**Background**

Building-services and irrigation contractors need a hand-operated butterfly valve for 2-inch (DN50) water lines. It shuts the line or throttles it for months at one setting. Many valves stand outdoors, in crowded pipe runs, and are worked by one person.

**Goals**

- Shut tight against 200 psi (13.8 bar).
- Need at most 60 N of hand force, even with a dry seal.
- Take 5 to 10 seconds over the full quarter turn, so that nobody shuts it fast enough to cause water hammer. Clockwise shuts.
- Stay at any angle without a lock.
- Show its position from above, and let each end of travel be adjusted by 3° either way.
- Let a workshop renew the seal.

**Constraints**

- Fits a 42 mm gap between Class 125 or 150 flanges, 152 mm across, with four 5/8-inch bolts on a 121 mm circle. The pipe bore is 52 mm.
- The flanges carry 50 mm of insulation, which must clear the operator and its fixings.
- Nothing reaches more than 210 mm sideways from the pipe's centreline.
- At most 8.5 kg.
- The hand operator must be exchangeable for customers' power actuators. These have four M6 fixings on a 57 mm circle and a socket for a 12.7 mm shaft with flats 9.5 mm apart, standing 32 mm above the mounting face.
- Water up to 80 °C; rain, and air down to -10 °C.
- 3,000 a year, at a factory cost of 95 US dollars or less.
- We have machining, gear cutting, grinding, welding, sheet-metal, heat-treatment, moulding and paint shops. Foundries, forges, die casters, platers and stockists of standard parts supply us.

# The design

## What the shut disc must carry

At 13.8 bar the water pushes on a 54 mm waterway with 1.38 × π/4 × 54² = 3.2 kN. I put the torque to seat the disc in dry rubber at 24.2 N m. That is an estimate until the first seats are measured, and it sizes the whole drive.

## Layouts weighed

| Choice | Alternative | Why it loses |
|---|---|---|
| Worm gear | Lever | 24 N m at 60 N needs 400 mm; the room is 210 mm |
| Plain ring between the flanges | Ring with four bolt lugs | Lugs 30 mm wide, reaching 26 mm beyond the ring, add about 0.7 kg |
| Toothed sector | Full worm wheel | Adds about 0.2 kg and has no flanks for end stops |
| Rubber bonded to a stiff core | Loose rubber liner | The disc can drag and bunch it |
| Plated iron disc | Stainless disc | Dearer metal and slower cutting, against the cost aim |

I estimate 7.7 kg for the chosen layout. Lugs and a full wheel together would make it 8.6 kg, over the limit.

## Seven turns, and no creeping

A 28-tooth gear and a single-start worm give 28/4 = 7 turns, or about 7 s at one turn a second. I assume an efficiency of 0.3. The worm then needs 24.2/(28 × 0.3) = 2.9 N m, which is 42 N at the middle of the rim, 68.5 mm out. A ratio of 20 would need 59 N, with no margin; 40 would take the full 10 s.

The worm is module 2.5 on a 28 mm pitch diameter, so its lead angle is atan(2.5/28) = 5.1°. The flow can't drive it back while friction exceeds tan 5.1° × cos 20° = 0.084. Greased steel normally does.

Straight helical teeth need only a stock hob, where a throated wheel needs one matched to the worm. The price is point contact, so the segment is steel with hardened teeth. I estimate 1,630 MPa of contact at the seating torque, against about 2,400 MPa at first yield.

The segment's two square flanks meet M8 stop screws at the ends of travel. The screws adjust each end by 5° either way.

## One rubber part for three leaks

The seat seals the disc, the stem and both flanges.

- **Disc:** its spherical rim is 55.4 mm across in a 54 mm bore. It sinks 0.7 mm into 3.5 mm of rubber, or 20 percent.
- **Stem:** the hub's flat ends press on flats in the seat at every angle, and the rubber grips the stem.
- **Flanges:** the seat is 46 mm long in a 42 mm body. Each end gives up 2 of its 8 mm of rubber.

An O-ring high in the neck backs up the stem seal. The bottom bore is blind, so it can't leak.

## A neck that clears the insulation

Insulation reaches 76 + 50 = 126 mm from the pipe's centre. The mounting pad's top is at 161 mm and its underside at 149 mm. The bolt heads reach down to 143.4 mm. They drop 11.4 mm to leave their threads and still clear the insulation by 6 mm.

The 12.7 mm stem runs in three bushings. The two beside the seat take 1.6 kN each. Where the stem leaves the disc's hub, bending gives 1.6 kN × 21.7 mm / 199 mm³ = about 170 MPa. The hub bears on the stem at its two ends, so the same bending reaches the pin's hole, where the section is only 83 mm³. It sees about 420 MPa, and roughly twice that at the hole's edge, each time the valve holds full pressure. That the stem bears this isn't shown: its hardness must be set, and yield and fatigue worked out, before release.

A 5 mm pin carries the torque into the disc, at 24,200/(19.6 × 12.66) = 97 MPa in shear. Its seat is ground through disc and stem together, so it fits tightly and seals its own hole. It presses out when the seat is renewed.

## Pieces and processes

At 3,000 a year, sand castings keep tooling cheap, and machining is confined to fits and joints.

| Piece | Material | Process | What it asks of the shape |
|---|---|---|---|
| Body | Ductile iron | Sand cast, bored, drilled, powder coated | Each bushing seat smaller than the one above |
| Seat backing | Phenolic | Hot pressed | Draft in bore and holes |
| Seat | Nitrile | Moulded on the backing | Pins form the stem holes |
| Disc | Ductile iron | Sand cast, turned, reamed, drilled, nickel plated, pin seat ground | Rim turned about the stem's axis |
| Stem | Stainless 420 | Milled, drilled, hardened, ground | End chamfers to pass the seals |
| Housing, cover | Grey iron | Sand cast, machined, powder coated | Drafted walls, stock on joints |
| Gear segment | 42CrMo4 | Cast, turned, hobbed, teeth induction hardened | Hub below the tooth roots |
| Worm | C45 | Turned, drilled, hardened, ground | Thread run-out at both ends |
| Input shaft | C45 | Bright bar, drilled, ground, zinc plated | One diameter |
| Handwheel | Grey iron | Sand cast, reamed, cross drilled, powder coated | Rounded spokes |
| Indicator | Mild steel | Laser cut, painted | Flat |
| Tag | Aluminium | Laser cut, painted | Flat |
| Gasket | Nitrile sheet | Die cut | One stroke |

Bought parts are the PTFE-lined stem bushings, bronze shaft bushes, washers, seals, O-rings, pins, dowels, rivets, screws and nuts. All are catalogue sizes.

## From the pad down, then the gearbox

1. Press in the lower and middle bushings. Add gland washer, O-ring and top bushing.
2. Press in the seat on its backing, and lock it with the side screw.
3. Put the disc in the seat, feed its own stem down, and press in the pin.
4. Fit bushes, seal, washers, worm and shaft in the housing. Pin the worm to the shaft. Wind the segment into mesh, fit the stop screws, pack with grease and close the cover.
5. Fit the indicator, lower the gearbox onto the stem and bolt it from below.
6. Pin on the handwheel, set both stops and rivet on the tag.

## Check against the brief

| Target | Verdict |
|---|---|
| Tight at 13.8 bar | To be tested |
| 60 N by hand | To be tested; 42 N calculated |
| 5 to 10 s, clockwise shuts | Direction met; time to be tested, about 7 s at one turn a second |
| Stays at any angle | To be tested, also under vibration |
| Position, adjustable ends | Met: arrows and three ticks; 5° either way |
| Renewable seal | Met: pin, stem, disc and seat come out |
| Flanges and pipe | Met: 42 mm body, ring 3 mm inside the bolts, open disc 8 mm clear of the pipe wall |
| Insulation | Met: 17 mm below the bolt heads |
| 210 mm sideways | Met: 189.5 mm |
| 8.5 kg | To be weighed; 7.7 kg estimated |
| Power actuator | Met: 57 mm circle, 9.42 mm across the stem's flats, 32 mm high |
| Water and weather | To be tested |
| 95 dollars | Not shown; castings, bought parts and shop hours must be priced. Sand castings, plated iron disc and catalogue parts are meant to serve it |

These weak spots stay open:

- Nothing limits the hand's torque. The stem's flats yield at an estimated 108 N m, so with a jammed disc about 190 N on the rim can twist them, or less if the gears run freely. The wheel's drive needs a link that slips above 60 N, but before flats or teeth yield; the model has none.
- About 135 N against a stop brings the teeth to first yield.
- The seat has no hard stop, so sealing depends on the shut screw being set well. Its angle and tolerance must be worked out for the assembly sheet.
- Disc and stem are a matched pair and are replaced together. Grinding them in one holding depends on the process sheets being followed. The buyer must be asked whether paired spares suit the workshops.
- The steel segment costs more than an iron one, which the costing must include.

design.py (build123d, millimetres) builds the pieces and their assembly, and ends with product, the parts list, where each made piece names the folder of its shop programs. Its other words: bodies: what moves as one, the first standing still; joins: how the copies of a body hold; joints: a tree, each at 0 in the pose drawn; holds_by: the pair that keeps a setting, or hand, or load; stops: copies that meet at the end of a range; couples: gears, screws, belts and cables; order: each copy with the way it comes from, and how far; show: about six seconds of the product at work; stands: false if it is held, hung or bolted down; mounted: what a wall, door or bench holds; in_place: wound, tied or threaded where it sits; yearly: how many are made in a year; spec: the ratings, loads, sizes and flows of such a product; lead: screwed in along its way. Part 1 of 2:

FILE: design.py
"""Gear-operated wafer butterfly valve, 2 inch (DN50), 200 psi."""
import math
from collections import namedtuple
from functools import cache

from build123d import *


# Castings
STOCK = 2  # on faces that are machined
CORED_STOCK = 2.5  # in cast holes
DRAFT, LEAST_DRAFT = 1.5, 1
FILLET_R, EDGE_R, SMALL_R, CREST_R = 3, 2, 1.5, 40
CHAMFER = 0.5  # on machined edges
LEAD_IN, LEAD_IN_SLOPE = 1.5, math.tan(math.radians(30))  # where a seal enters a bore
REAM_STOP = 0.5  # a blind hole is drilled so much deeper than it is reamed
SLOPE = math.tan(math.radians(DRAFT))

# Bolts and screws with their spring washers
Bolt = namedtuple("Bolt", "d pitch length hole across head washer_d washer_t")
MOUNT_BOLT = Bolt(6, 1, 25, 6.6, 10, 4, 11.8, 1.6)
COVER_BOLT = Bolt(5, 0.8, 20, 5.5, 8, 3.5, 9.2, 1.2)
SCREW = Bolt(4, 0.7, 10, 4.5, 8, 3.1, 7.6, 0.9)  # pan head, on the indicator

# Body, from the pipe centre; the pipe runs along y
FACE_TO_FACE = 42  # between Class 125 or 150 flanges
RING_D = 99  # fits inside four 5/8 inch flange bolts on a 121 mm circle
RING_EDGE_R, NECK_BLEND = 4.5, 4
SEAT_D = 76
BOTTOM = 80
NECK_AF = 36
NECK_CROWN = 0.3
BOSS_END_D, BOSS_END_H = 35, 5
PAD_Z = 161
PAD_D = 77
PAD_T, PAD_STOCK = 12, 2.6
PAD_COLLAR_D = 42  # left by the cutter that faces the bolt seats
PAD_CIRCLE = 57  # the actuator pattern of this valve size
SPIGOT_D, SPIGOT_H, RECESS_H = 40, 3, 3.5  # centres the gearbox in the pad
SEAT_SCREW_MOUTH = 12
SEAT_SCREW_D, SEAT_SCREW_PITCH, SEAT_SCREW_L, SEAT_SCREW_TIP = 10, 1.5, 12, 36.5

# Seat and disc
BORE = 54
BORE_FLATS = 48
BORE_BLEND = 6
SEAT_W = 46  # its faces are the flange gaskets
SEAT_LIP_R, SEAT_EDGE_R = 5, 3
SEAT_OD, BACKING_D = SEAT_D + 0.8, SEAT_D - 0.2  # the rubber ends grip the body
SEAT_STEM_D = 11.8  # grips the stem
RUBBER = 3.5  # over the backing
BACKING_W, BACKING_HOLE, BACKING_DIMPLE = 30, 17, 10.5
SQUEEZE = 0.7  # of the disc into the rubber
DISC_R = BORE / 2 + SQUEEZE
DISC_H = BORE_FLATS + 2 * SQUEEZE
DISC_T, DISC_RIM_T, DISC_BEVEL, DISC_EDGE_R = 7, 4.5, 5, 1.5
DISC_HUB_D = 21
DISC_PIN_D, DISC_PIN_L, DISC_PIN_LEAD, DISC_PIN_Z = 5, 22, 0.8, 4
DISC_PIN_SEAT, DISC_PIN_DRILL = DISC_PIN_D - 0.02, 4.5  # H7; hub and stem are drilled under size, then ground through together as a marked pair

# Stem and its bearings
STEM_D = 12.7
PLAY = 0.04  # off each running shaft
STEM_FOOT, STEM_RISE = 51.5, 32  # below the pipe centre and above the pad
END_CHAMFER = 1
FLATS, FLATS_L, FLATS_PLAY, FLATS_ROOT_R = 9.5, 33, 0.08, 0.762  # 3/8 inch drive, in line with the disc
Bushing = namedtuple("Bushing", "d drill length z")  # inch sizes; each drops through the seats above its own
LOWER_BUSHING = Bushing(15.875, 15.5, 12.7, -52.5)  # on the floor of the blind bore
MIDDLE_BUSHING = Bushing(17.463, 17, 12.7, 40)  # on a shoulder
TOP_BUSHING = Bushing(19.05, 18.5, 15.9, PAD_Z - RECESS_H - 15.9)  # flush with the recess; it shuts the gland
BUSHING_TIGHT, BUSHING_LEAD = 0.04, (1.5, 0.4)
NECK_BORE, RING_BORE, RING_BORE_FOOT = 18, 16, -39.5  # drilled between the seats
STEM_RING, GLAND_H, GLAND_WASHER = (12, 4), 5.2, (13, 19, 1)
GLAND_Z = TOP_BUSHING.z - GLAND_H - GLAND_WASHER[2]

# Tag, on the right front face of the neck
TAG_W, TAG_L, TAG_T, TAG_R, TAG_Z = 13, 65, 0.46, 0.5, 102
TAG_HOLE, RIVET_GAP = 2.8, 58
RIVET_D, RIVET_L, RIVET_HEAD_D, RIVET_HEAD_H, RIVET_HOLE_L = 2.5, 5, 4.4, 1.5, 6

MODULE, TEETH, PRESSURE_ANGLE, BACKLASH = 2.5, 28, 20, 0.25
WORM_D, WORM_L, WORM_COLLAR_D = 28, 40, 21.5
THREAD_L, THREAD_RAMP = 26, 5
ADDENDUM, DEDENDUM = MODULE, 1.25 * MODULE
LEAD = math.pi * MODULE
LEAD_ANGLE = math.degrees(math.atan(MODULE / WORM_D))
GEAR_R = MODULE * TEETH / 2
WORM_Y = -(GEAR_R + WORM_D / 2)
WORM_Z = 38
WORM_PIN_Z, WORM_PIN_L = 16, 20
TRAVEL = 90
WHEEL_TURN = 150  # from mid travel
OPENING = TRAVEL / 2 + WHEEL_TURN / TEETH

# Housing, from the pad
FOOT_D, FOOT_H = 97, 9
CASE_D, CASE_TOP = 107, 55
CHAMBER_W, CHAMBER_FRONT, CHAMBER_R = 90, 74, 4
STOP_PAD_W, STOP_PAD_Y = 80, 54
CAVITY_D, FLOOR_Z = 81, 19.5
POCKET_W, POCKET_FRONT, POCKET_R = 45, 68.5, 5
THRUST_BOSS_D, THRUST_Z = 50, 22
BOLT_THREAD_L = 13
STOP_X, STOP_Z, STOP_FACE_Y, STOP_FACE_D = 25, 33, 52, 18
STOP_D, STOP_PITCH, STOP_L, STOP_NUT_AF, STOP_NUT_H = 8, 1.25, 50, 13, 6.8
STOP_SEAL_D, STOP_SEAL_T, STOP_LIP_D, STOP_LIP_BORE, STOP_LIP_T = 14, 1, 10.6, 7.4, 1.3  # its lip lies in the thread
DOWEL_D, DOWEL_L, DOWEL_LEAD, DOWEL_RISE, DOWEL_DRILL = 4, 12, 0.63, 4.5, 3.8
DOWEL_SEAT_L, DOWEL_SLIP_D, DOWEL_SLIP_L = 8.5, 4.03, 5  # captive between blind holes in housing and cover

# Input shaft and its bearings, from the middle of the worm
SHAFT_D = 15
SHAFT_TAIL, SHAFT_L = 36, 190
BUSH_D, BUSH_L, BUSH_FLANGE_D, BUSH_FLANGE_T = 21, 15, 27, 3
RELIEF_D, RELIEF_L = 22.2, 0.6  # for the root of the flange
SHIM_D, SHIM_T, WORM_PLAY = 21, 1, 0.2
THRUST_X = WORM_L / 2 + SHIM_T + BUSH_FLANGE_T + WORM_PLAY / 2
THRUST_FRONT = POCKET_FRONT - 1
THRUST_FOOT = WORM_Z - BUSH_FLANGE_D / 2 - 1
BUSH_BORE_END, BUSH_DRILL = 38, 20.5
SEAL_D, SEAL_W, SEAL_X = 26, 7, 37
PIN_D, PIN_WALL, PIN_SLOT, PIN_TAPER = 4, 0.8, 0.48, 0.75
PIN_MOUTH = 5  # of the cross hole that passes the seal's lip

# Cover and indicator
GASKET_T, GASKET_GAP, GASKET_BORE = 0.5, 0.4, 80
COVER_Z = CASE_TOP + GASKET_GAP
COVER_D, COVER_T = 106, 8
NOSE_W, NOSE_ROOT_W, NOSE_ROOT_Y = 55, 82, 32
COVER_BOSS_D, COVER_BOSS_H, BOSS_DRAFT = 49, 2, 5
COVER_CIRCLE, COVER_ANGLES = 92, (-45, 52)  # front and rear bolts, on the right
TICK_FROM, TICK_TO, TICK_W, TICK_DEPTH = 29, 36, 1.587, 0.6
INDICATOR_D, INDICATOR_T, INDICATOR_Z = 52, 2.66, 67
ARROW_FROM, ARROW_TO, ARROW_W, ARROW_R = 7, 20, 9, 0.8
KEY_PIN_Y, KEY_PIN_L, KEY_HOLE, KEY_SEAT_L = 12, 12, 4.2, 10  # a flush pin keys the indicator to the segment
SCREW_THREAD_L = 9

# Gear segment, from the pad; its middle tooth lies on x
GEAR_W, HUB_D, HUB_BLEND, FLANK = 20, 46, 4, 13
LOWER_JOURNAL, UPPER_JOURNAL, HUB_PLAY, END_PLAY = 32, 40, 0.08, 0.4
HUB_CORD, GROOVE_W, GROOVE_DEPTH = 2.5, 3.15, 2
HUB_SEALS = ((LOWER_JOURNAL, 6), (UPPER_JOURNAL, COVER_Z + 6))  # journal, height
SOCKET_L, SOCKET_R, SOCKET_TO = 16, 3.5, 33  # a blind slot for the stem's flats
DISC_LINE = 135  # the angle of socket, disc and arrows on the segment

# Handwheel, from the hub's inner end
WHEEL_X = 125
WHEEL_D, RIM_D, RIM_Z = 150, 13, 58
WHEEL_HUB_D, WHEEL_HUB_L, WHEEL_HUB_FLAT_D = 31, 26, 19
DISH_OUT = ((17.5, 12), (22.5, 25), (32, 37), (45, 47), (60, 53))  # radius, height
DISH_IN = ((58, 60), (42, 53.5), (28, 43.5), (18, 32))
SPOKES, SPOKE_W, SPOKE_T, SPOKE_R, SPOKE_ANGLE = 4, 12, 7, 3, -12
WINDOW_R, CROTCH_R, WINDOW_CORNER_R, RIM_BLEND = 65.5, 18, 13, 3
WHEEL_PIN_Z, WHEEL_PIN_L, WHEEL_PIN_HEAD = 11.5, 40, 17.5

UP = (Align.CENTER, Align.CENTER, Align.MIN)
DOWN = (Align.CENTER, Align.CENTER, Align.MAX)
FLIP = Rot(180, 0, 0)
DISC_PIN_PLACE = Pos(0, 0, DISC_PIN_Z) * Rot(90, 0, 0)
TAG_PLANE = Plane(Rot(0, 0, 45) * Pos(0, -NECK_AF / 2, TAG_Z) * Rot(90, 0, 0))


def polar(r, angle):
    return r * math.cos(math.radians(angle)), r * math.sin(math.radians(angle))


PAD_BOLTS = [polar(PAD_CIRCLE / 2, a) for a in range(45, 360, 90)]
COVER_BOLTS = [polar(COVER_CIRCLE / 2, b) for a in COVER_ANGLES for b in (a, 180 - a)]
DOWELS = [polar(COVER_CIRCLE / 2, a) for a in (0, 180)]
TICK_ANGLES = (0, TRAVEL / 2, TRAVEL)


def circles(part, d):
    return part.edges().filter_by(GeomType.CIRCLE).filter_by(lambda e: abs(2 * e.radius - d) < 0.01)


def drilled(d, depth):
    """The room of a drilled hole with its point, down from z = 0."""
    with BuildPart() as hole:
        with BuildSketch(Plane.XZ):
            Polygon((0, 0), (0, -depth - 0.3 * d), (d / 2, -depth), (d / 2, 0), align=None)
        revolve(axis=Axis.Z)
    return hole.part


def tapped(d, pitch, depth):
    """The room of a blind thread, drilled two pitches deeper."""
    with BuildPart() as hole:
        Cylinder(d / 2, depth, align=DOWN)
        add(drilled(d - pitch, depth + 2 * pitch))
    return hole.part


def reamed(d, drill, depth):
    """The room of a blind reamed hole over a flat-bottomed drill."""
    with BuildPart() as hole:
        Cylinder(d / 2, depth, align=DOWN)
        Cylinder(drill / 2, depth + REAM_STOP, align=DOWN)
    return hole.part


def lead_in(d):
    """The room of a bore's mouth that a seal passes, down from z = 0."""
    with BuildPart() as mouth:
        Cone(d / 2, d / 2 + LEAD_IN * LEAD_IN_SLOPE, LEAD_IN, align=DOWN)
    return mouth.part


def crowned(low, high, width):
    """A side view between two heights; both ends fall away from the parting for draft."""
    half, fall = width / 2, width / 2 * SLOPE
    with BuildSketch() as side:
        Polygon((-half, low + fall), (0, low), (half, low + fall), (half, high - fall), (0, high), (-half, high - fall), align=None)
        fillet(vertices().filter_by(lambda v: abs(v.X) < 1), CREST_R)
    return side.sketch


@cache
def body_casting():
    wide, corner = FACE_TO_FACE / 2 + STOCK, NECK_AF / 2 * math.tan(math.pi / 8)
    side = NECK_AF / 2 - NECK_CROWN
    with BuildPart() as neck:
        with BuildSketch():
            with BuildLine():
                ThreePointArc((side, -corner), (NECK_AF / 2, 0), (side, corner))
                Polyline((side, corner), (corner, NECK_AF / 2), (-corner, NECK_AF / 2), (-side, corner))
                add([edge.rotate(Axis.Z, 180) for edge in edges()])
            make_face()
            fillet(vertices(), EDGE_R)
        extrude(amount=PAD_Z, both=True)
        with BuildSketch(Plane.YZ):
            add(crowned(-BOTTOM, PAD_Z - STOCK, NECK_AF + 2))
        extrude(amount=NECK_AF, both=True, mode=Mode.INTERSECT)
        with BuildSketch(Plane.XZ), Locations((BOSS_END_D / 2, -BOTTOM)):  # the bottom boss ends round
            Polygon((0, 0), (EDGE_R, BOSS_END_H), (EDGE_R, 0), align=None)
        revolve(axis=Axis.Z, mode=Mode.SUBTRACT)
    with BuildPart() as pad:
        with BuildSketch(Plane.YZ):
            add(crowned(PAD_Z - PAD_T - PAD_STOCK, PAD_Z + PAD_STOCK, PAD_D + 2))
        extrude(amount=PAD_D, both=True)
        Cylinder(PAD_D / 2, 2 * PAD_Z, align=UP, mode=Mode.INTERSECT)
    with BuildPart() as body:
        with BuildSketch():
            add(crowned(-RING_D / 2, RING_D / 2, 2 * wide), rotation=90)
            fillet(vertices().filter_by(lambda v: abs(v.Y) > wide - 1), RING_EDGE_R)
            split(bisect_by=Plane.YZ)
        revolve(axis=Axis.Y)
        add(neck.part)
        fillet(edges(Select.NEW), NECK_BLEND)
        add(pad.part)
        fillet(edges(Select.NEW), EDGE_R)
        with BuildSketch(Plane.XZ):
            Circle(SEAT_D / 2 - CORED_STOCK)
        extrude(amount=wide, both=True, taper=-DRAFT, mode=Mode.SUBTRACT)
    return body.part


def make_body():
    with BuildPart() as body:
        add(body_casting())
        with Locations((0, 0, PAD_Z)):
            Box(2 * RING_D, 2 * RING_D, 2 * STOCK, align=UP, mode=Mode.SUBTRACT)
        with Locations(Plane.XZ.offset(FACE_TO_FACE / 2), Plane.ZX.offset(FACE_TO_FACE / 2)):
            Cylinder(RING_D / 2 + 2 * NECK_BLEND, 2 * STOCK, align=UP, mode=Mode.SUBTRACT)
        with BuildSketch(Plane.XY.offset(PAD_Z - PAD_T)):  # seat of the bolt heads
            Circle(PAD_D)
            Circle(PAD_COLLAR_D / 2, mode=Mode.SUBTRACT)
        extrude(amount=-3 * STOCK, mode=Mode.SUBTRACT)
        Cylinder(SEAT_D / 2, SEAT_W, rotation=(90, 0, 0), mode=Mode.SUBTRACT)
        chamfer(circles(body, SEAT_D), CHAMFER)
        with Locations((0, 0, PAD_Z)):
            for d, z in ((SPIGOT_D, PAD_Z - RECESS_H), (TOP_BUSHING.d, GLAND_Z)):
                Cylinder(d / 2, PAD_Z - z, align=DOWN, mode=Mode.SUBTRACT)
            for bushing in (MIDDLE_BUSHING, LOWER_BUSHING):
                add(reamed(bushing.d, bushing.drill, PAD_Z - bushing.z - REAM_STOP), mode=Mode.SUBTRACT)
            for d, z in ((NECK_BORE, MIDDLE_BUSHING.z + MIDDLE_BUSHING.length), (RING_BORE, RING_BORE_FOOT)):
                add(drilled(d, PAD_Z - z), mode=Mode.SUBTRACT)
            with Locations((0, 0, -RECESS_H)):
                add(lead_in(TOP_BUSHING.d), mode=Mode.SUBTRACT)
            with Locations(*PAD_BOLTS):
                Hole(MOUNT_BOLT.hole / 2, PAD_T)
        chamfer(circles(body, SPIGOT_D).sort_by(Axis.Z)[-1], CHAMFER)
        with Locations(Plane.YZ.offset(RING_D / 2)):
            CounterSinkHole(SEAT_SCREW_D / 2, SEAT_SCREW_MOUTH / 2, RING_D / 2, 90)
        with Locations(TAG_PLANE), GridLocations(0, RIVET_GAP, 1, 2):
            add(drilled(RIVET_D, RIVET_HOLE_L), mode=Mode.SUBTRACT)
    return body.part


def waterway(grown=0):
    """The bore with its two flats at the stem."""
    with BuildSketch() as bore:
        Circle(BORE / 2 + grown)
        Rectangle(SEAT_D, BORE_FLATS + 2 * grown, mode=Mode.INTERSECT)
        fillet(vertices().filter_by(lambda v: abs(v.Y) > 1), BORE_BLEND + grown)
    return bore.sketch


@cache
def make_backing():
    with BuildPart() as backing:
        Cylinder(BACKING_D / 2, BACKING_W, rotation=(90, 0, 0))
        with BuildSketch(Plane.XZ):
            add(waterway(RUBBER))
        extrude(amount=BACKING_W / 2, both=True, taper=-LEAST_DRAFT, mode=Mode.SUBTRACT)
        with BuildSketch():
            Circle(BACKING_HOLE / 2)
        extrude(amount=SEAT_D, both=True, taper=-LEAST_DRAFT, mode=Mode.SUBTRACT)
        with Locations(Plane.YZ.offset(SEAT_SCREW_TIP)):
            Cylinder(BACKING_DIMPLE / 2, RUBBER, align=UP, mode=Mode.SUBTRACT)
    return backing.part


@cache
def seat_outside():
    """Rubber and backing as one, before the stem holes."""
    with BuildPart() as seat:
        Cylinder(SEAT_OD / 2, SEAT_W, rotation=(90, 0, 0))
        fillet(edges().filter_by(GeomType.CIRCLE), SEAT_EDGE_R)
        with BuildSketch(Plane.XZ):
            Circle(SEAT_OD)
            Circle(BACKING_D / 2, mode=Mode.SUBTRACT)
        extrude(amount=BACKING_W / 2, both=True, mode=Mode.SUBTRACT)
        with BuildSketch(Plane.XZ):
            add(waterway())
        extrude(amount=SEAT_W, both=True, mode=Mode.SUBTRACT)
        fillet([e for end in faces().filter_by(Axis.Y).filter_by(lambda f: abs(f.center().Y) > BACKING_W / 2 + 1) for e in end.inner_wires()[0].edges()], SEAT_LIP_R)
    return seat.part


def make_seat():
    with BuildPart() as seat:
        add(seat_outside())
        add(make_backing(), mode=Mode.SUBTRACT)
        Cylinder(SEAT_STEM_D / 2, 2 * SEAT_D, mode=Mode.SUBTRACT)
        with Locations(Plane.YZ.offset(SEAT_SCREW_TIP)):
            Cylinder(BACKING_DIMPLE / 2, RUBBER, align=UP, mode=Mode.SUBTRACT)
    return seat.part


@cache
def disc_casting():
    edge, end = DISC_R + STOCK, DISC_H / 2 + STOCK
    with BuildPart() as disc:
        with BuildSketch():
            Polygon((0, 0), (2 * edge, 0), (2 * edge, DISC_RIM_T / 2), (DISC_R - 1, DISC_RIM_T / 2), (DISC_R - DISC_BEVEL, DISC_T / 2), (0, DISC_T / 2), align=None)
            fillet(vertices().filter_by(lambda v: 1 < v.X < edge), FILLET_R)
            mirror(about=Plane.XZ)
        revolve(axis=Axis.Y)
        Cylinder(DISC_HUB_D / 2, 3 * edge)
        with BuildSketch(Plane.YZ):
            add(crowned(-end, end, 2 * DISC_HUB_D))
        extrude(amount=2 * edge, both=True, mode=Mode.INTERSECT)
        on_hub = edges().filter_by(lambda e: abs(math.hypot(e.center().X, e.center().Y) - DISC_HUB_D / 2) < 0.01)
        fillet(on_hub.filter_by_position(Axis.Y, -DISC_RIM_T, DISC_RIM_T), FILLET_R)
        Sphere(edge, mode=Mode.INTERSECT)
    return disc.part


def make_disc():
    with BuildPart() as disc:
        add(disc_casting())
        Sphere(DISC_R, rotation=(0, 0, 90), mode=Mode.INTERSECT)
        Box(SEAT_D, SEAT_D, DISC_H, mode=Mode.INTERSECT)
        with BuildSketch():  # both edges of the rim are rounded, to ride onto the rubber
            with Locations((DISC_R - DISC_EDGE_R, DISC_RIM_T / 2 - DISC_EDGE_R)):
                Rectangle(DISC_HUB_D, DISC_HUB_D, align=Align.MIN)
                Circle(DISC_EDGE_R, mode=Mode.SUBTRACT)
            mirror(about=Plane.XZ)
        revolve(axis=Axis.Y, mode=Mode.SUBTRACT)
        Hole(STEM_D / 2)
        with Locations(DISC_PIN_PLACE):
            Hole(DISC_PIN_SEAT / 2)
    return disc.part


def make_stem():
    top = PAD_Z + STEM_RISE
    with BuildPart() as stem:
        with Locations((0, 0, -STEM_FOOT)):
            Cylinder((STEM_D - PLAY) / 2, STEM_FOOT + top, align=UP)
        chamfer(edges().filter_by(GeomType.CIRCLE), END_CHAMFER)
        with BuildSketch(Plane.YZ):
            with Locations(((FLATS - FLATS_PLAY) / 2, top - FLATS_L)):
                RectangleRounded(STEM_D, 2 * STEM_RISE, FLATS_ROOT_R, align=Align.MIN)
            mirror(about=Plane.YZ)
        extrude(amount=STEM_D, both=True, mode=Mode.SUBTRACT)
        with Locations(DISC_PIN_PLACE):
            Hole(DISC_PIN_SEAT / 2)
    return stem.part


def make_tag():
    with BuildPart() as tag:
        with BuildSketch():
            RectangleRounded(TAG_W, TAG_L, TAG_R)
            with GridLocations(0, RIVET_GAP, 1, 2):
                Circle(TAG_HOLE / 2, mode=Mode.SUBTRACT)
        extrude(amount=TAG_T)
    return tag.part


@cache
def housing_pattern():
    with BuildPart() as case:
        with BuildSketch(Plane.XY.offset(CASE_TOP + STOCK)):
            Circle(CASE_D / 2)
            Rectangle(CHAMBER_W, CHAMBER_FRONT, align=(Align.CENTER, Align.MAX))
            Rectangle(STOP_PAD_W, STOP_PAD_Y, align=(Align.CENTER, Align.MIN))
            fillet(vertices().filter_by(lambda v: abs(v.Y) > 1), CHAMBER_R)
        extrude(amount=FOOT_H - CASE_TOP - STOCK, taper=LEAST_DRAFT)
        fillet(faces().sort_by(Axis.Z)[0].edges(), EDGE_R)
        with BuildSketch(Plane.XY.offset(FOOT_H)):
            Circle(FOOT_D / 2)
        extrude(amount=-FOOT_H - STOCK, taper=DRAFT)
        fillet(circles(case, FOOT_D), SMALL_R)
        with BuildSketch(Plane.XY.offset(-SPIGOT_H - STOCK)):
            Circle(SPIGOT_D / 2 + STOCK)
        extrude(amount=SPIGOT_H, taper=-BOSS_DRAFT)
        fillet(faces().filter_by(Axis.Z).sort_by(Axis.Z)[1].inner_wires()[0].edges(), EDGE_R)
    return case.part


@cache
def housing_core():
    with BuildPart() as core:
        with BuildSketch(Plane.XY.offset(CASE_TOP + STOCK)):
            Circle(CAVITY_D / 2)
            Rectangle(POCKET_W, POCKET_FRONT, align=(Align.CENTER, Align.MAX))
            fillet(vertices().filter_by(lambda v: abs(v.Y) > 1), POCKET_R)
        extrude(amount=FLOOR_Z - CASE_TOP - STOCK, taper=DRAFT)
        fillet(faces().sort_by(Axis.Z)[0].edges(), FILLET_R)
        with BuildSketch(Plane.XY.offset(FLOOR_Z)):
            Circle(THRUST_BOSS_D / 2)
        extrude(amount=THRUST_Z + STOCK - FLOOR_Z, taper=BOSS_DRAFT, mode=Mode.SUBTRACT)
        fillet(circles(core, THRUST_BOSS_D), EDGE_R)
        with BuildSketch(Plane.XY.offset(THRUST_Z + STOCK)):
            Circle(LOWER_JOURNAL / 2 - CORED_STOCK)
        extrude(amount=-2 * THRUST_Z, taper=DRAFT)
    return core.part


def thrust_pocket():
    """The opening between the two faces that take the worm's thrust."""
    with BuildSketch() as pocket:
        with Locations((0, -THRUST_FRONT)):
            RectangleRounded(2 * THRUST_X, THRUST_FRONT - THRUST_BOSS_D / 2, POCKET_R, align=(Align.CENTER, Align.MIN))
    return pocket.sketch

def make_housing():
    with BuildPart() as housing:
        add(housing_pattern())
        add(housing_core(), mode=Mode.SUBTRACT)
        with BuildSketch(Plane.XZ):  # joint face, foot and spigot
            Rectangle(CASE_D, CASE_TOP, align=Align.MIN)
            Rectangle((SPIGOT_D - PLAY) / 2, SPIGOT_H, align=(Align.MIN, Align.MAX))
            chamfer(vertices().group_by(Axis.Y)[0].sort_by(Axis.X)[-1], CHAMFER)
        revolve(axis=Axis.Z, mode=Mode.INTERSECT)
        with Locations((0, 0, THRUST_Z)):
            Cylinder(THRUST_BOSS_D / 2 + 1, 2 * STOCK, align=UP, mode=Mode.SUBTRACT)
            add(lead_in(LOWER_JOURNAL), mode=Mode.SUBTRACT)
        Hole(LOWER_JOURNAL / 2)
        with BuildSketch(Plane.XY.offset(THRUST_FOOT)):
            add(thrust_pocket())
        extrude(amount=CASE_TOP, mode=Mode.SUBTRACT)
        with Locations(Plane((BUSH_BORE_END, WORM_Y, WORM_Z), z_dir=(-1, 0, 0))):
            Cylinder(BUSH_D / 2, CHAMBER_W, align=UP, mode=Mode.SUBTRACT)
            Cylinder(BUSH_DRILL / 2, REAM_STOP, align=DOWN, mode=Mode.SUBTRACT)
        with Locations((0, WORM_Y, WORM_Z)):
            Cylinder(RELIEF_D / 2, 2 * (THRUST_X + RELIEF_L), rotation=(0, 90, 0), mode=Mode.SUBTRACT)
        with Locations(Plane((-SEAL_X, WORM_Y, WORM_Z), z_dir=(-1, 0, 0))):
            Cylinder(SEAL_D / 2, SEAL_W, align=UP, mode=Mode.SUBTRACT)
            with Locations((0, 0, SEAL_W + LEAD_IN)):
                add(lead_in(SEAL_D), mode=Mode.SUBTRACT)
        with Locations(*[Plane((x, STOP_FACE_Y, STOP_Z), z_dir=(0, 1, 0)) for x in (-STOP_X, STOP_X)]):
            Cylinder(STOP_FACE_D / 2, 2 * STOCK, align=UP, mode=Mode.SUBTRACT)
            Cylinder(STOP_D / 2, STOP_FACE_Y - FLANK, align=DOWN, mode=Mode.SUBTRACT)
        with Locations(*[(x, y, CASE_TOP) for x, y in COVER_BOLTS]):
            add(tapped(COVER_BOLT.d, COVER_BOLT.pitch, BOLT_THREAD_L), mode=Mode.SUBTRACT)
        with Locations(*[(x, y, CASE_TOP) for x, y in DOWELS]):
            add(reamed(DOWEL_D, DOWEL_DRILL, DOWEL_SEAT_L), mode=Mode.SUBTRACT)
        with Locations(*[Pos(x, y) * FLIP for x, y in PAD_BOLTS]):
            add(tapped(MOUNT_BOLT.d, MOUNT_BOLT.pitch, BOLT_THREAD_L), mode=Mode.SUBTRACT)
    return housing.part


def cover_outline():
    with BuildSketch() as outline:
        Circle(COVER_D / 2)
        Polygon((-NOSE_W / 2, -CHAMBER_FRONT), (NOSE_W / 2, -CHAMBER_FRONT), (NOSE_ROOT_W / 2, -NOSE_ROOT_Y), (-NOSE_ROOT_W / 2, -NOSE_ROOT_Y), align=None)
        fillet(vertices().filter_by(lambda v: abs(v.Y) > 1), CHAMBER_R)
    return outline.sketch


@cache
def cover_casting():
    with BuildPart() as cover:
        with BuildSketch(Plane.XY.offset(-STOCK)):
            add(cover_outline())
        extrude(amount=COVER_T + STOCK, taper=DRAFT)
        fillet(faces().sort_by(Axis.Z)[-1].edges(), SMALL_R)
        with BuildSketch(Plane.XY.offset(COVER_T)):
            Circle(COVER_BOSS_D / 2)
        extrude(amount=COVER_BOSS_H, taper=BOSS_DRAFT)
        fillet(circles(cover, COVER_BOSS_D), SMALL_R)
        with BuildSketch(Plane.XY.offset(-STOCK)):
            Circle(UPPER_JOURNAL / 2 - CORED_STOCK)
        extrude(amount=2 * COVER_T, taper=-DRAFT, mode=Mode.SUBTRACT)
    return cover.part


def make_cover():
    with BuildPart() as cover:
        add(cover_casting())
        split(bisect_by=Plane.XY)
        Hole(UPPER_JOURNAL / 2)
        add(lead_in(UPPER_JOURNAL), rotation=(180, 0, 0), mode=Mode.SUBTRACT)
        with Locations(*[Pos(x, y) * FLIP for x, y in DOWELS]):
            add(reamed(DOWEL_SLIP_D, DOWEL_DRILL, DOWEL_SLIP_L), mode=Mode.SUBTRACT)
        with Locations(*COVER_BOLTS):
            Hole(COVER_BOLT.hole / 2)
        with BuildSketch(Plane.XY.offset(COVER_T)):  # shut, half and open
            with Locations(*[Rot(0, 0, a) * Pos((TICK_FROM + TICK_TO) / 2, 0) for a in TICK_ANGLES]):
                SlotCenterToCenter(TICK_TO - TICK_FROM, TICK_W)
        extrude(amount=-TICK_DEPTH, mode=Mode.SUBTRACT)
    return cover.part


def make_gasket():
    with BuildPart() as gasket:
        with BuildSketch():
            add(cover_outline())
            Circle(GASKET_BORE / 2, mode=Mode.SUBTRACT)
            add(thrust_pocket(), mode=Mode.SUBTRACT)
            with Locations(*COVER_BOLTS, *DOWELS):
                Circle(COVER_BOLT.hole / 2, mode=Mode.SUBTRACT)
        extrude(amount=GASKET_T)
    return gasket.part


@cache
def segment_casting():
    """A hub, and a quadrant whose square flanks meet the stop screws; parted at their height."""
    low, high, edge = WORM_Z - GEAR_W / 2, WORM_Z + GEAR_W / 2, GEAR_R + ADDENDUM + STOCK
    hub = lambda z: (HUB_D / 2 - abs(z - STOP_Z) * SLOPE, z)
    stub = LOWER_JOURNAL / 2 + STOCK
    with BuildPart() as segment:
        with BuildSketch(Plane.XZ):
            Polygon((0, THRUST_Z), (HUB_D / 2 - 1, THRUST_Z), (HUB_D / 2 - 1, low), (2 * edge, low), (2 * edge, high), (HUB_D / 2 - 1, high), (HUB_D / 2 - 1, COVER_Z), (0, COVER_Z), align=None)
            fillet(vertices().filter_by(lambda v: 1 < v.X < edge and low - 1 < v.Y < high + 1), HUB_BLEND)
        revolve(axis=Axis.Z)
        with BuildSketch(Plane.XY.offset(STOP_Z)):
            Circle(edge)
            with Locations(Rot(0, 0, -45) * Pos(-FLANK, -FLANK)):
                Rectangle(CASE_D, CASE_D, align=Align.MIN, mode=Mode.INTERSECT)
            Circle(HUB_D / 2 - 0.5)
            fillet(vertices().filter_by(lambda v: abs(v.Y) > 1 and math.hypot(v.X, v.Y) < HUB_D / 2), FILLET_R)
        extrude(amount=GEAR_W, both=True, taper=DRAFT, mode=Mode.INTERSECT)
        with BuildSketch(Plane.XZ):
            Polygon((0, END_PLAY - STOCK), (stub, END_PLAY - STOCK), (stub + 0.5, THRUST_Z - STOCK), hub(THRUST_Z - STOCK), hub(STOP_Z), hub(INDICATOR_Z + STOCK), (0, INDICATOR_Z + STOCK), align=None)
            fillet(vertices().filter_by(lambda v: abs(v.X - stub - 0.5) < 0.01), 2.5)
        revolve(axis=Axis.Z)
    return segment.part


def tooth_gap():
    """One involute gap, about x."""
    pressure = math.radians(PRESSURE_ANGLE)
    base, root = GEAR_R * math.cos(pressure), GEAR_R - DEDENDUM
    involute = lambda a: math.tan(a) - a
    half = lambda r: math.degrees((LEAD / 2 + BACKLASH) / (2 * GEAR_R) - involute(pressure) + involute(math.acos(min(base / r, 1))))
    radii = [base + (GEAR_R + 1.2 * ADDENDUM - base) * (k / 5) ** 1.5 for k in range(6)]
    with BuildSketch() as gap:
        with BuildLine():
            left, right = (Spline([polar(r, side * half(r)) for r in radii]) for side in (1, -1))
            Polyline(left @ 0, polar(root, half(root)), polar(root, -half(root)), right @ 0)
            Line(left @ 1, right @ 1)
        make_face()
    return gap.face()


def socket():
    with BuildSketch() as slot:
        RectangleRounded(SOCKET_L, FLATS, SOCKET_R, rotation=DISC_LINE)
    return slot.sketch


def make_segment():
    shoulder = COVER_Z - END_PLAY
    twist = math.degrees(GEAR_W * math.tan(math.radians(LEAD_ANGLE)) / GEAR_R)
    gap = Solid.extrude_linear_with_rotation(tooth_gap(), (0, 0, 0), (0, 0, 2 * GEAR_W), 2 * twist)
    with BuildPart() as segment:
        add(segment_casting())
        with BuildSketch(Plane.XZ):  # journals, shoulders and tooth tips
            for d, start, end in ((LOWER_JOURNAL - HUB_PLAY, END_PLAY, THRUST_Z), (2 * (GEAR_R + ADDENDUM), THRUST_Z, shoulder), (UPPER_JOURNAL - HUB_PLAY, shoulder, INDICATOR_Z)):
                with Locations((0, start)):
                    Rectangle(d / 2, end - start, align=Align.MIN)
            ends = vertices().filter_by(lambda v: v.X > 1).group_by(Axis.Y)
            chamfer(ends[0] + ends[-1], CHAMFER)
            with Locations(*[(d / 2 - GROOVE_DEPTH, z) for d, z in HUB_SEALS]):
                Rectangle(GROOVE_DEPTH, GROOVE_W, align=(Align.MIN, Align.CENTER), mode=Mode.SUBTRACT)
        revolve(axis=Axis.Z, mode=Mode.INTERSECT)
        with Locations(*[Pos(0, 0, WORM_Z - GEAR_W) * Rot(0, 0, (k + 0.5) * 360 / TEETH - twist) for k in range(-6, 6)]):
            add(gap, mode=Mode.SUBTRACT)
        extrude(socket(), SOCKET_TO, mode=Mode.SUBTRACT)
        chamfer(faces().sort_by(Axis.Z)[0].inner_wires()[0].edges(), END_CHAMFER)
        with Locations((0, 0, INDICATOR_Z)):
            add(tapped(SCREW.d, SCREW.pitch, SCREW_THREAD_L), mode=Mode.SUBTRACT)
            with Locations(polar(KEY_PIN_Y, DISC_LINE + 90)):
                add(drilled(PIN_D, KEY_SEAT_L), mode=Mode.SUBTRACT)
    return segment.part


def groove_width(r):
    """Of the worm's thread, at a radius."""
    return LEAD / 2 + 2 * (r - WORM_D / 2) * math.tan(math.radians(PRESSURE_ANGLE))


def make_worm():
    tip, root = WORM_D / 2 + ADDENDUM, WORM_D / 2 - DEDENDUM
    with BuildPart() as turn:
        with BuildSketch(Plane.XZ):
            Polygon(*[(r, side * groove_width(r) / 2) for r, side in ((root, -1), (tip + 1, -1), (tip + 1, 1), (root, 1))], align=None)
        sweep(path=Edge.make_helix(LEAD, LEAD, WORM_D / 2), is_frenet=True)
    with BuildPart() as worm:
        with BuildSketch(Plane.XZ):
            Polygon((0, 0), (tip, 0), (tip, THREAD_L / 2 - THREAD_RAMP), (WORM_COLLAR_D / 2, THREAD_L / 2), (WORM_COLLAR_D / 2, WORM_L / 2), (0, WORM_L / 2), align=None)
            mirror(about=Plane.XZ)
        revolve(axis=Axis.Z)
        for k in range(-2, 3):  # right-handed, with a groove on +y at mid length
            with Locations((0, 0, (k - 0.25) * LEAD)):
                add(turn.part, mode=Mode.SUBTRACT)
        Hole(SHAFT_D / 2)
        with Locations(Plane.YZ.shift_origin((0, 0, WORM_PIN_Z))):
            Hole(PIN_D / 2)
    return worm.part


def make_shaft():
    with BuildPart() as shaft:
        with Locations((0, 0, -SHAFT_TAIL)):
            Cylinder((SHAFT_D - PLAY) / 2, SHAFT_L, align=UP)
        chamfer(edges().filter_by(GeomType.CIRCLE), END_CHAMFER)
        with Locations(*[Plane.YZ.shift_origin((0, 0, z)) for z in (WORM_PIN_Z, WHEEL_X + WHEEL_PIN_Z)]):
            Hole(PIN_D / 2)
        with Locations(*[side.shift_origin((0, 0, WORM_PIN_Z)).offset(SHAFT_D / 2) for side in (Plane.YZ, Plane.ZY)]):
            CounterSinkHole(PIN_D / 2, PIN_MOUTH / 2, SHAFT_D / 2, 90)
    return shaft.part


@cache
def handwheel_casting():
    ring = (WHEEL_D - RIM_D) / 2
    with BuildPart() as wheel:
        with BuildSketch(Plane.XZ):
            with BuildLine():
                out = Spline((WHEEL_HUB_D / 2, -STOCK), *DISH_OUT, (ring + 2, RIM_Z - SPOKE_T / 2))
                inner = Spline((ring + 2, RIM_Z + SPOKE_T / 2), *DISH_IN, (WHEEL_HUB_FLAT_D / 2, WHEEL_HUB_L))
                Line(out @ 1, inner @ 0)
                Polyline(inner @ 1, (0, WHEEL_HUB_L), (0, -STOCK), out @ 0)
            make_face()
        revolve(axis=Axis.Z)
        with BuildSketch():
            Circle(WINDOW_R)
            with PolarLocations(0, SPOKES // 2, SPOKE_ANGLE, 180):
                Rectangle(WHEEL_D, SPOKE_W, mode=Mode.SUBTRACT)
            corners = vertices().group_by(lambda v: round(math.hypot(v.X, v.Y)))
            fillet(corners[0], CROTCH_R)
            fillet(vertices().filter_by(lambda v: any(v.distance_to(c) < 0.01 for c in corners[-1])), WINDOW_CORNER_R)
        extrude(amount=RIM_Z + RIM_D, taper=DRAFT, mode=Mode.SUBTRACT)
        fillet(edges(Select.NEW), SPOKE_R)
        with Locations((0, 0, RIM_Z)):
            Torus(ring, RIM_D / 2)
        fillet(edges(Select.NEW), RIM_BLEND)
    return wheel.part


def make_handwheel():
    with BuildPart() as wheel:
        add(handwheel_casting())
        split(bisect_by=Plane.XY)
        with BuildSketch(Plane.XZ), Locations((WHEEL_HUB_D / 2 - CHAMFER, 0)):  # the hub's chamfer
            Polygon((0, 0), (STOCK, 0), (STOCK, STOCK), align=None)
        revolve(axis=Axis.Z, mode=Mode.SUBTRACT)
        Hole(SHAFT_D / 2)
        with Locations(Plane.YZ.shift_origin((0, 0, WHEEL_PIN_Z))):
            Hole(PIN_D / 2, WHEEL_HUB_D)
    return wheel.part


def make_indicator():
    with BuildPart() as indicator:
        with BuildSketch():
            Circle(INDICATOR_D / 2)
            Circle(SCREW.hole / 2, mode=Mode.SUBTRACT)
            with Locations((0, KEY_PIN_Y)):
                Circle(KEY_HOLE / 2, mode=Mode.SUBTRACT)
            with PolarLocations(0, 2):  # arrowheads in line with the disc
                Polygon((ARROW_FROM, -ARROW_W / 2), (ARROW_TO, 0), (ARROW_FROM, ARROW_W / 2), align=None, mode=Mode.SUBTRACT)
            fillet(vertices().filter_by(lambda v: ARROW_FROM - 1 < abs(v.X) < ARROW_TO + 1), ARROW_R)
        extrude(amount=INDICATOR_T)
    return indicator.part


# Bought parts
def make_sleeve(bore, outside, length):
    with BuildPart() as sleeve:
        Cylinder(outside / 2, length, align=UP)
        Hole(bore / 2)
    return sleeve.part


def make_bushing(size):
    r, (lead, drop) = (size.d + BUSHING_TIGHT) / 2, BUSHING_LEAD
    with BuildPart() as bushing:
        with BuildSketch(Plane.XZ):
            Polygon((0, 0), (r - drop, 0), (r, lead), (r, size.length), (0, size.length), align=None)
        revolve(axis=Axis.Z)
        Hole(STEM_D / 2)
        chamfer(circles(bushing, STEM_D), drop)
    return bushing.part


def make_bush():
    with BuildPart() as bush:
        Cylinder(BUSH_D / 2, BUSH_L - BUSH_FLANGE_T, align=DOWN)
        Cylinder(BUSH_FLANGE_D / 2, BUSH_FLANGE_T, align=UP)
        Hole(SHAFT_D / 2)
        rims = edges().filter_by(GeomType.CIRCLE).group_by(Axis.Z)
        chamfer(rims[0] + rims[-1], 0.4)
    return bush.part


def make_shaft_seal():
    r, out = SHAFT_D / 2 - 0.2, SEAL_D / 2
    with BuildPart() as seal:
        with BuildSketch(Plane.XZ):
            Polygon((r + 1.5, 0), (out, 0), (out, SEAL_W), (out - 1.5, SEAL_W), (out - 1.5, 2), (r + 2.5, 2), (r + 2.5, SEAL_W - 0.5), (r + 1.5, SEAL_W - 0.5), (r, SEAL_W - 2), align=None)
        revolve(axis=Axis.Z)
    return seal.part


def make_o_ring(bore, cord):
    with BuildPart() as ring:
        Torus((bore + cord) / 2, cord / 2)
    return ring.part


def hexagon(across, height):
    with BuildPart() as head:
        Cylinder(across / math.sqrt(3), height, align=UP)
        chamfer(edges().filter_by(GeomType.CIRCLE), 0.06 * across)
        with BuildSketch():
            RegularPolygon(across / 2, 6, major_radius=False)
        extrude(amount=height, mode=Mode.INTERSECT)
    return head.part


def shank(d, length):
    with BuildPart() as rod:
        Cylinder(d / 2, length, align=DOWN)
        chamfer(edges().sort_by(Axis.Z)[0], min(0.6, 0.12 * d))
    return rod.part


def make_bolt(size):
    with BuildPart() as bolt:
        add([shank(size.d, size.length), hexagon(size.across, size.head)])
    return bolt.part


def make_spring_washer(size):
    with BuildPart() as washer:
        add(make_sleeve(size.d + 0.1, size.washer_d, size.washer_t))
        with Locations((size.washer_d / 2, 0, size.washer_t / 2)):
            Box(size.washer_d / 2, 0.4, 4 * size.washer_t, rotation=(30, 0, 0), mode=Mode.SUBTRACT)
    return washer.part


def make_set_screw(d, length):
    with BuildPart() as screw:
        add(shank(d, length))
        with BuildSketch():
            RegularPolygon(d / 4, 6, major_radius=False)
        extrude(amount=-0.39 * length, mode=Mode.SUBTRACT)
    return screw.part


def make_lock_nut():
    with BuildPart() as nut:
        add(hexagon(STOP_NUT_AF, STOP_NUT_H))
        Hole(STOP_D / 2)
    return nut.part


def make_indicator_screw():
    with BuildPart() as screw:
        Cylinder(SCREW.across / 2, SCREW.head, align=UP)
        fillet(edges().sort_by(Axis.Z)[-1], 1.8)
        with Locations((0, 0, SCREW.head)), PolarLocations(0, 2, angular_range=180):
            Box(SCREW.d, 1, SCREW.head, mode=Mode.SUBTRACT)
        add(shank(SCREW.d, SCREW.length))
    return screw.part


def make_spring_pin(length):
    with BuildPart() as pin:
        Cylinder(PIN_D / 2, length, align=DOWN)
        chamfer(edges().filter_by(GeomType.CIRCLE), PIN_TAPER, PIN_WALL / 2)
        Hole(PIN_D / 2 - PIN_WALL)
        Box(PIN_SLOT, PIN_D, 2 * length, align=(Align.CENTER, Align.MAX, Align.CENTER), mode=Mode.SUBTRACT)
    return pin.part


def make_dowel(d, length, lead):
    with BuildPart() as dowel:
        with Locations((0, 0, lead)):
            Cylinder(d / 2, length - lead, align=UP)
        fillet(edges().sort_by(Axis.Z)[-1], 0.08 * d)
        Cone(d / 2 - lead * math.tan(math.radians(15)), d / 2, lead, align=UP)
    return dowel.part


def make_rivet():
    with BuildPart() as rivet:
        with BuildSketch(Plane.XZ):
            with BuildLine():
                head = TangentArc((0, RIVET_HEAD_H), (RIVET_HEAD_D / 2, 0), tangent=(1, 0))
                Polyline(head @ 1, (0, 0), head @ 0)
            make_face()
        revolve(axis=Axis.Z)
        add(shank(RIVET_D, RIVET_L))
    return rivet.part


PIPE = Pos(0, 0, BOTTOM)
PAD = PIPE * Pos(0, 0, PAD_Z)
TURNED = Rot(0, 0, OPENING)
INPUT = PAD * Pos(0, WORM_Y, WORM_Z) * Rot(0, -90, 0)  # z runs out to the handwheel
WOUND = INPUT * Rot(0, 0, WHEEL_TURN)

if __name__ == "__main__":
    bush, shim = make_bush(), make_sleeve(SHAFT_D + 0.06, SHIM_D, SHIM_T)
    mount_washer, mount_bolt = make_spring_washer(MOUNT_BOLT), make_bolt(MOUNT_BOLT)
    cover_washer, cover_bolt = make_spring_washer(COVER_BOLT), make_bolt(COVER_BOLT)
    stop, nut, rivet = make_set_screw(STOP_D, STOP_L), make_lock_nut(), make_rivet()
    seal_ring, seal_lip, dowel = make_sleeve(STOP_LIP_D, STOP_SEAL_D, STOP_SEAL_T), make_sleeve(STOP_LIP_BORE, STOP_LIP_D, STOP_LIP_T), make_dowel(DOWEL_D, DOWEL_L, DOWEL_LEAD)
    lower_ring, upper_ring = (Pos(0, 0, z) * make_o_ring(d - 2 * GROOVE_DEPTH, HUB_CORD) for d, z in HUB_SEALS)
    under_pad = [PAD * Pos(x, y, -PAD_T) * FLIP for x, y in PAD_BOLTS]
    on_cover = [PAD * Pos(x, y, COVER_Z + COVER_T) for x, y in COVER_BOLTS]
    stops = [PAD * Pos(x, 0, STOP_Z) * Rot(-90, 0, 0) for x in (-STOP_X, STOP_X)]
    assembly = Compound(children=[
        PIPE * make_body(),  # Body-1
        PIPE * make_backing(),  # Seat backing-1
        PIPE * make_seat(),  # Seat-1
        PIPE * Pos(SEAT_SCREW_TIP + SEAT_SCREW_L, 0, 0) * Rot(0, 90, 0) * make_set_screw(SEAT_SCREW_D, SEAT_SCREW_L),  # Seat screw-1
        PIPE * Pos(0, 0, LOWER_BUSHING.z) * make_bushing(LOWER_BUSHING),  # Lower stem bushing-1
        PIPE * Pos(0, 0, MIDDLE_BUSHING.z) * make_bushing(MIDDLE_BUSHING),  # Middle stem bushing-1
        PIPE * Pos(0, 0, GLAND_Z) * make_sleeve(*GLAND_WASHER),  # Gland washer-1
        PIPE * Pos(0, 0, TOP_BUSHING.z - GLAND_H / 2) * make_o_ring(*STEM_RING),  # Stem O-ring-1
        PIPE * Pos(0, 0, TOP_BUSHING.z) * make_bushing(TOP_BUSHING),  # Stem bushing-1
        PIPE * TURNED * make_disc(),  # Disc-1
        PIPE * TURNED * make_stem(),  # Stem-1

        PIPE * TURNED * DISC_PIN_PLACE * Pos(0, 0, -DISC_PIN_L / 2) * make_dowel(DISC_PIN_D, DISC_PIN_L, DISC_PIN_LEAD),  # Disc pin-1
        PIPE * TAG_PLANE.location * make_tag(),  # Tag-1
        *[PIPE * TAG_PLANE.location * Pos(0, side * RIVET_GAP / 2, TAG_T) * rivet for side in (-1, 1)],  # Tag rivet
        PAD * make_housing(),  # Housing-1
        *[place * mount_washer for place in under_pad],  # Mounting washer
        *[place * Pos(0, 0, MOUNT_BOLT.washer_t) * mount_bolt for place in under_pad],  # Mounting bolt
        *[INPUT * side * Pos(0, 0, -THRUST_X) * bush for side in (FLIP, Rot())],  # Shaft bush
        *[INPUT * side * Pos(0, 0, WORM_L / 2 + WORM_PLAY / 4) * shim for side in (Rot(), FLIP)],  # Thrust washer
        INPUT * Pos(0, 0, SEAL_X + SEAL_W) * FLIP * make_shaft_seal(),  # Shaft seal-1
        WOUND * make_worm(),  # Worm-1
        WOUND * make_shaft(),  # Input shaft-1
        WOUND * Pos(-WORM_PIN_L / 2, 0, WORM_PIN_Z) * Rot(0, -90, 0) * make_spring_pin(WORM_PIN_L),  # Worm pin-1
        WOUND * Pos(0, 0, WHEEL_X) * make_handwheel(),  # Handwheel-1
        WOUND * Pos(-WHEEL_PIN_HEAD, 0, WHEEL_X + WHEEL_PIN_Z) * Rot(0, -90, 0) * make_spring_pin(WHEEL_PIN_L),  # Handwheel pin-1
        PAD * Rot(0, 0, OPENING - DISC_LINE) * make_segment(),  # Gear segment-1
        PAD * lower_ring,  # Lower hub O-ring-1
        PAD * upper_ring,  # Upper hub O-ring-1
        *[place * Pos(0, 0, FLANK + STOP_L) * stop for place in stops],  # Stop screw
        *[place * Pos(0, 0, STOP_FACE_Y) * seal_ring for place in stops],  # Thread seal ring
        *[place * Pos(0, 0, STOP_FACE_Y + (STOP_SEAL_T - STOP_LIP_T) / 2) * seal_lip for place in stops],  # Thread seal lip
        *[place * Pos(0, 0, STOP_FACE_Y + STOP_SEAL_T) * nut for place in stops],  # Lock nut
        *[PAD * Pos(x, y, CASE_TOP + DOWEL_RISE - DOWEL_L) * dowel for x, y in DOWELS],  # Cover dowel
        PAD * Pos(0, 0, CASE_TOP + (GASKET_GAP - GASKET_T) / 2) * make_gasket(),  # Gasket-1
        PAD * Pos(0, 0, COVER_Z) * make_cover(),  # Cover-1
        *[place * cover_washer for place in on_cover],  # Cover washer
        *[place * Pos(0, 0, COVER_BOLT.washer_t) * cover_bolt for place in on_cover],  # Cover bolt
        PAD * TURNED * Pos(0, KEY_PIN_Y, INDICATOR_Z + INDICATOR_T) * make_spring_pin(KEY_PIN_L),  # Indicator pin-1
        PAD * TURNED * Pos(0, 0, INDICATOR_Z) * make_indicator(),  # Indicator-1
        PAD * TURNED * Pos(0, 0, INDICATOR_Z + INDICATOR_T) * make_spring_washer(SCREW),  # Indicator washer-1
        PAD * TURNED * Pos(0, 0, INDICATOR_Z + INDICATOR_T + SCREW.washer_t) * make_indicator_screw(),  # Indicator screw-1
    ])


def copies(name, count):
    return [f"{name}-{k + 1}" for k in range(count)]


def put(what, way, travel):
    return {"put": [what] if isinstance(what, str) else what, "from": way, "travel": travel}


BLUE = "#4a88cf paint"
ABOVE, BELOW, LEFT, RIGHT, FRONT, BACK = [0, 0, 1], [0, 0, -1], [-1, 0, 0], [1, 0, 0], [0, -1, 0], [0, 1, 0]
PIN_WAY = [0, *polar(1, 270 - WHEEL_TURN)]
TAG_WAY = list(TAG_PLANE.z_dir)
SHUT, OPEN = -OPENING, TRAVEL - OPENING
RATING, SEATING_TORQUE = 13.8, 24.2  # bar; N m, dry
THREAD_SEAL = "thread-sealing washer M8, 14 x 1, stainless steel with a nitrile lip"
BUSHING = {"material": "PTFE-lined glass epoxy", "finish": "tan plastic"}
STAINLESS = {"material": "stainless steel 304", "finish": "stainless steel"}
STAINLESS_SPRING = {"material": "stainless spring steel 301", "finish": "stainless steel"}

product = {
    "name": "Gear-operated wafer butterfly valve, DN50",
    "yearly": 3000,
    "pieces": {
        "Body": {"folder": "body", "material": "ductile iron", "finish": BLUE, "threads": [{"male": False, "d": SEAT_SCREW_D, "pitch": SEAT_SCREW_PITCH, "from": [RING_D / 2, 0, 0], "to": [SEAT_D / 2, 0, 0]}]},
        "Seat backing": {"folder": "backing", "material": "bakelite", "finish": "brown plastic"},
        "Seat": {"folder": "seat", "material": "rubber NBR", "finish": "black rubber"},
        "Disc": {"folder": "disc", "material": "ductile iron", "finish": "nickel"},
        "Stem": {"folder": "stem", "material": "stainless steel 420", "finish": "stainless steel"},
        "Tag": {"folder": "tag", "material": "aluminium 5052-H32", "finish": "black paint"},
        "Housing": {"folder": "housing", "material": "cast iron", "finish": BLUE, "threads": [{"male": False, "d": STOP_D, "pitch": STOP_PITCH, "from": [x, STOP_FACE_Y, STOP_Z], "to": [x, math.sqrt(CAVITY_D ** 2 / 4 - x ** 2), STOP_Z]} for x in (-STOP_X, STOP_X)]},
        "Cover": {"folder": "cover", "material": "cast iron", "finish": BLUE},
        "Gasket": {"folder": "gasket", "material": "rubber NBR", "finish": "black rubber"},
        "Gear segment": {"folder": "segment", "material": "alloy steel 42CrMo4", "finish": "blackened steel"},
        "Worm": {"folder": "worm", "material": "steel C45", "finish": "steel"},
        "Input shaft": {"folder": "shaft", "material": "steel C45", "finish": "zinc steel"},
        "Handwheel": {"folder": "handwheel", "material": "cast iron", "finish": BLUE},
        "Indicator": {"folder": "indicator", "material": "mild steel S235", "finish": "black paint"},
        "Seat screw": {"bought": "ISO4026 M10x12", "finish": "blackened steel"},
        "Disc pin": {"bought": "hardened dowel pin 5 m6 x 22, martensitic stainless steel C1, ISO 8734", "material": "stainless steel 420", "finish": "stainless steel", "grams": 3.3},
        "Lower stem bushing": {**BUSHING, "bought": "PTFE-lined glass-epoxy bush 1/2 x 5/8 x 1/2 inch", "grams": 1.7},
        "Middle stem bushing": {**BUSHING, "bought": "PTFE-lined glass-epoxy bush 1/2 x 11/16 x 1/2 inch", "grams": 2.7},
        "Stem bushing": {**BUSHING, "bought": "PTFE-lined glass-epoxy bush 1/2 x 3/4 x 5/8 inch", "grams": 4.7},
        "Gland washer": {**STAINLESS, "bought": "shim ring 13 x 19 x 1, stainless steel A2, DIN 988", "grams": 1.2},
        "Stem O-ring": {"bought": "ORING 12x4", "material": "rubber NBR"},
        "Tag rivet": {"bought": "grooved pin 2.5 x 5, round head, steel, ISO 8746", "material": "mild steel", "finish": "zinc steel", "grams": 0.3},
        "Mounting washer": {"bought": "spring lock washer M6, DIN 127 B, 6.1 x 11.8 x 1.6", "material": "zinc steel", "finish": "zinc steel", "grams": 0.9},
        "Mounting bolt": {"bought": "ISO4017 M6x25", "finish": "zinc steel"},
        "Shaft bush": {"bought": "flanged sintered bush 15 x 21 x 15, flange 27 x 3", "material": "sintered bronze SINT-A50, oil-soaked", "finish": "bronze, brass-coloured", "grams": 21},
        "Thrust washer": {"bought": "shim ring 15 x 21 x 1, steel, DIN 988", "material": "steel strip, cold rolled", "finish": "steel", "grams": 1.3},
        "Shaft seal": {"bought": "rotary shaft seal 15 x 26 x 7, type A, nbr", "material": "rubber", "finish": "black rubber", "grams": 5.5},
        "Worm pin": {"bought": "slotted spring pin ISO 8752 4 x 20, heavy duty, 11.24 kN", "material": "spring steel", "finish": "oiled spring steel", "grams": 1.2},
        "Handwheel pin": {**STAINLESS_SPRING, "bought": "slotted spring pin ISO 8752 4 x 40, heavy duty, stainless", "grams": 2.4},
        "Lower hub O-ring": {"bought": "ORING 28x2.5", "material": "rubber NBR"},
        "Upper hub O-ring": {"bought": "ORING 36x2.5", "material": "rubber NBR"},
        "Stop screw": {**STAINLESS, "bought": "ISO4026 M8x50"},
        "Thread seal ring": {**STAINLESS, "bought": THREAD_SEAL, "grams": 0.5},
        "Thread seal lip": {"bought": THREAD_SEAL, "material": "rubber NBR", "finish": "black rubber", "grams": 0.1},
        "Lock nut": {**STAINLESS, "bought": "ISO4032 M8"},  # fitted with anti-seize paste
        "Cover dowel": {"bought": "hardened dowel pin 4 m6 x 12, steel, ISO 8734", "material": "hardened steel, 60 HRC", "finish": "ground steel", "grams": 1.2},
        "Cover washer": {"bought": "spring lock washer M5, DIN 127 B, 5.1 x 9.2 x 1.2", "material": "zinc steel", "finish": BLUE, "grams": 0.4},
        "Cover bolt": {"bought": "ISO4017 M5x20", "material": "steel", "finish": BLUE},
        "Indicator pin": {**STAINLESS_SPRING, "bought": "slotted spring pin ISO 8752 4 x 12, heavy duty, stainless", "grams": 0.7},
        "Indicator washer": {**STAINLESS_SPRING, "bought": "spring lock washer M4, DIN 127 B, 4.1 x 7.6 x 0.9, stainless", "finish": "black oxide", "grams": 0.2},
        "Indicator screw": {**STAINLESS, "bought": "ISO7045 M4x10", "finish": "black oxide"},
    },
    "bodies": {
        "frame": ["Body-1"],
        "input": ["Input shaft-1", "Worm-1", "Worm pin-1", "Handwheel-1", "Handwheel pin-1"],
        "output": ["Stem-1", "Disc-1", "Disc pin-1", "Gear segment-1", "Lower hub O-ring-1", "Upper hub O-ring-1", "Indicator pin-1", "Indicator-1", "Indicator washer-1", "Indicator screw-1"],
    },
    "joins": [
        ["Seat-1", "Seat backing-1", "overmould"],
        ["Seat-1", "Body-1", "press"],
        ["Seat screw-1", "Body-1", "glue"],  # anaerobic sealant locks and seals its thread
        *[[part, "Body-1", "press"] for part in ["Lower stem bushing-1", "Middle stem bushing-1", "Stem bushing-1"] + copies("Tag rivet", 2)],
        *[[part, "Housing-1", "press"] for part in copies("Shaft bush", 2) + ["Shaft seal-1"]],
        *[["Disc pin-1", part, "press"] for part in ("Disc-1", "Stem-1")],
        ["Indicator pin-1", "Gear segment-1", "press"],
        *[["Worm pin-1", part, "press"] for part in ("Worm-1", "Input shaft-1")],
        *[["Handwheel pin-1", part, "press"] for part in ("Handwheel-1", "Input shaft-1")],
    ],
    "joints": [
        {"name": "handwheel", "type": "hinge", "on": "frame", "moves": "input", "at": list(INPUT.position), "axis": LEFT, "range": [SHUT * TEETH, OPEN * TEETH]},
        {"name": "disc", "type": "hinge", "on": "frame", "moves": "output", "at": list(PAD.position), "axis": ABOVE, "range": [SHUT, OPEN], "holds_by": ["Gear segment-1", "Worm-1"]},
    ],
    "couples": [{"follows": "disc", "drive": "handwheel", "ratio": 1 / TEETH, "between": ["Gear segment-1", "Worm-1"]}],
    "stops": [  # under its lock nut, each screw sets its end by 5 degrees either way; drawn as set
        {"joint": "disc", "at": SHUT, "between": ["Gear segment-1", "Stop screw-1"]},
        {"joint": "disc", "at": OPEN, "between": ["Gear segment-1", "Stop screw-2"]},
    ],
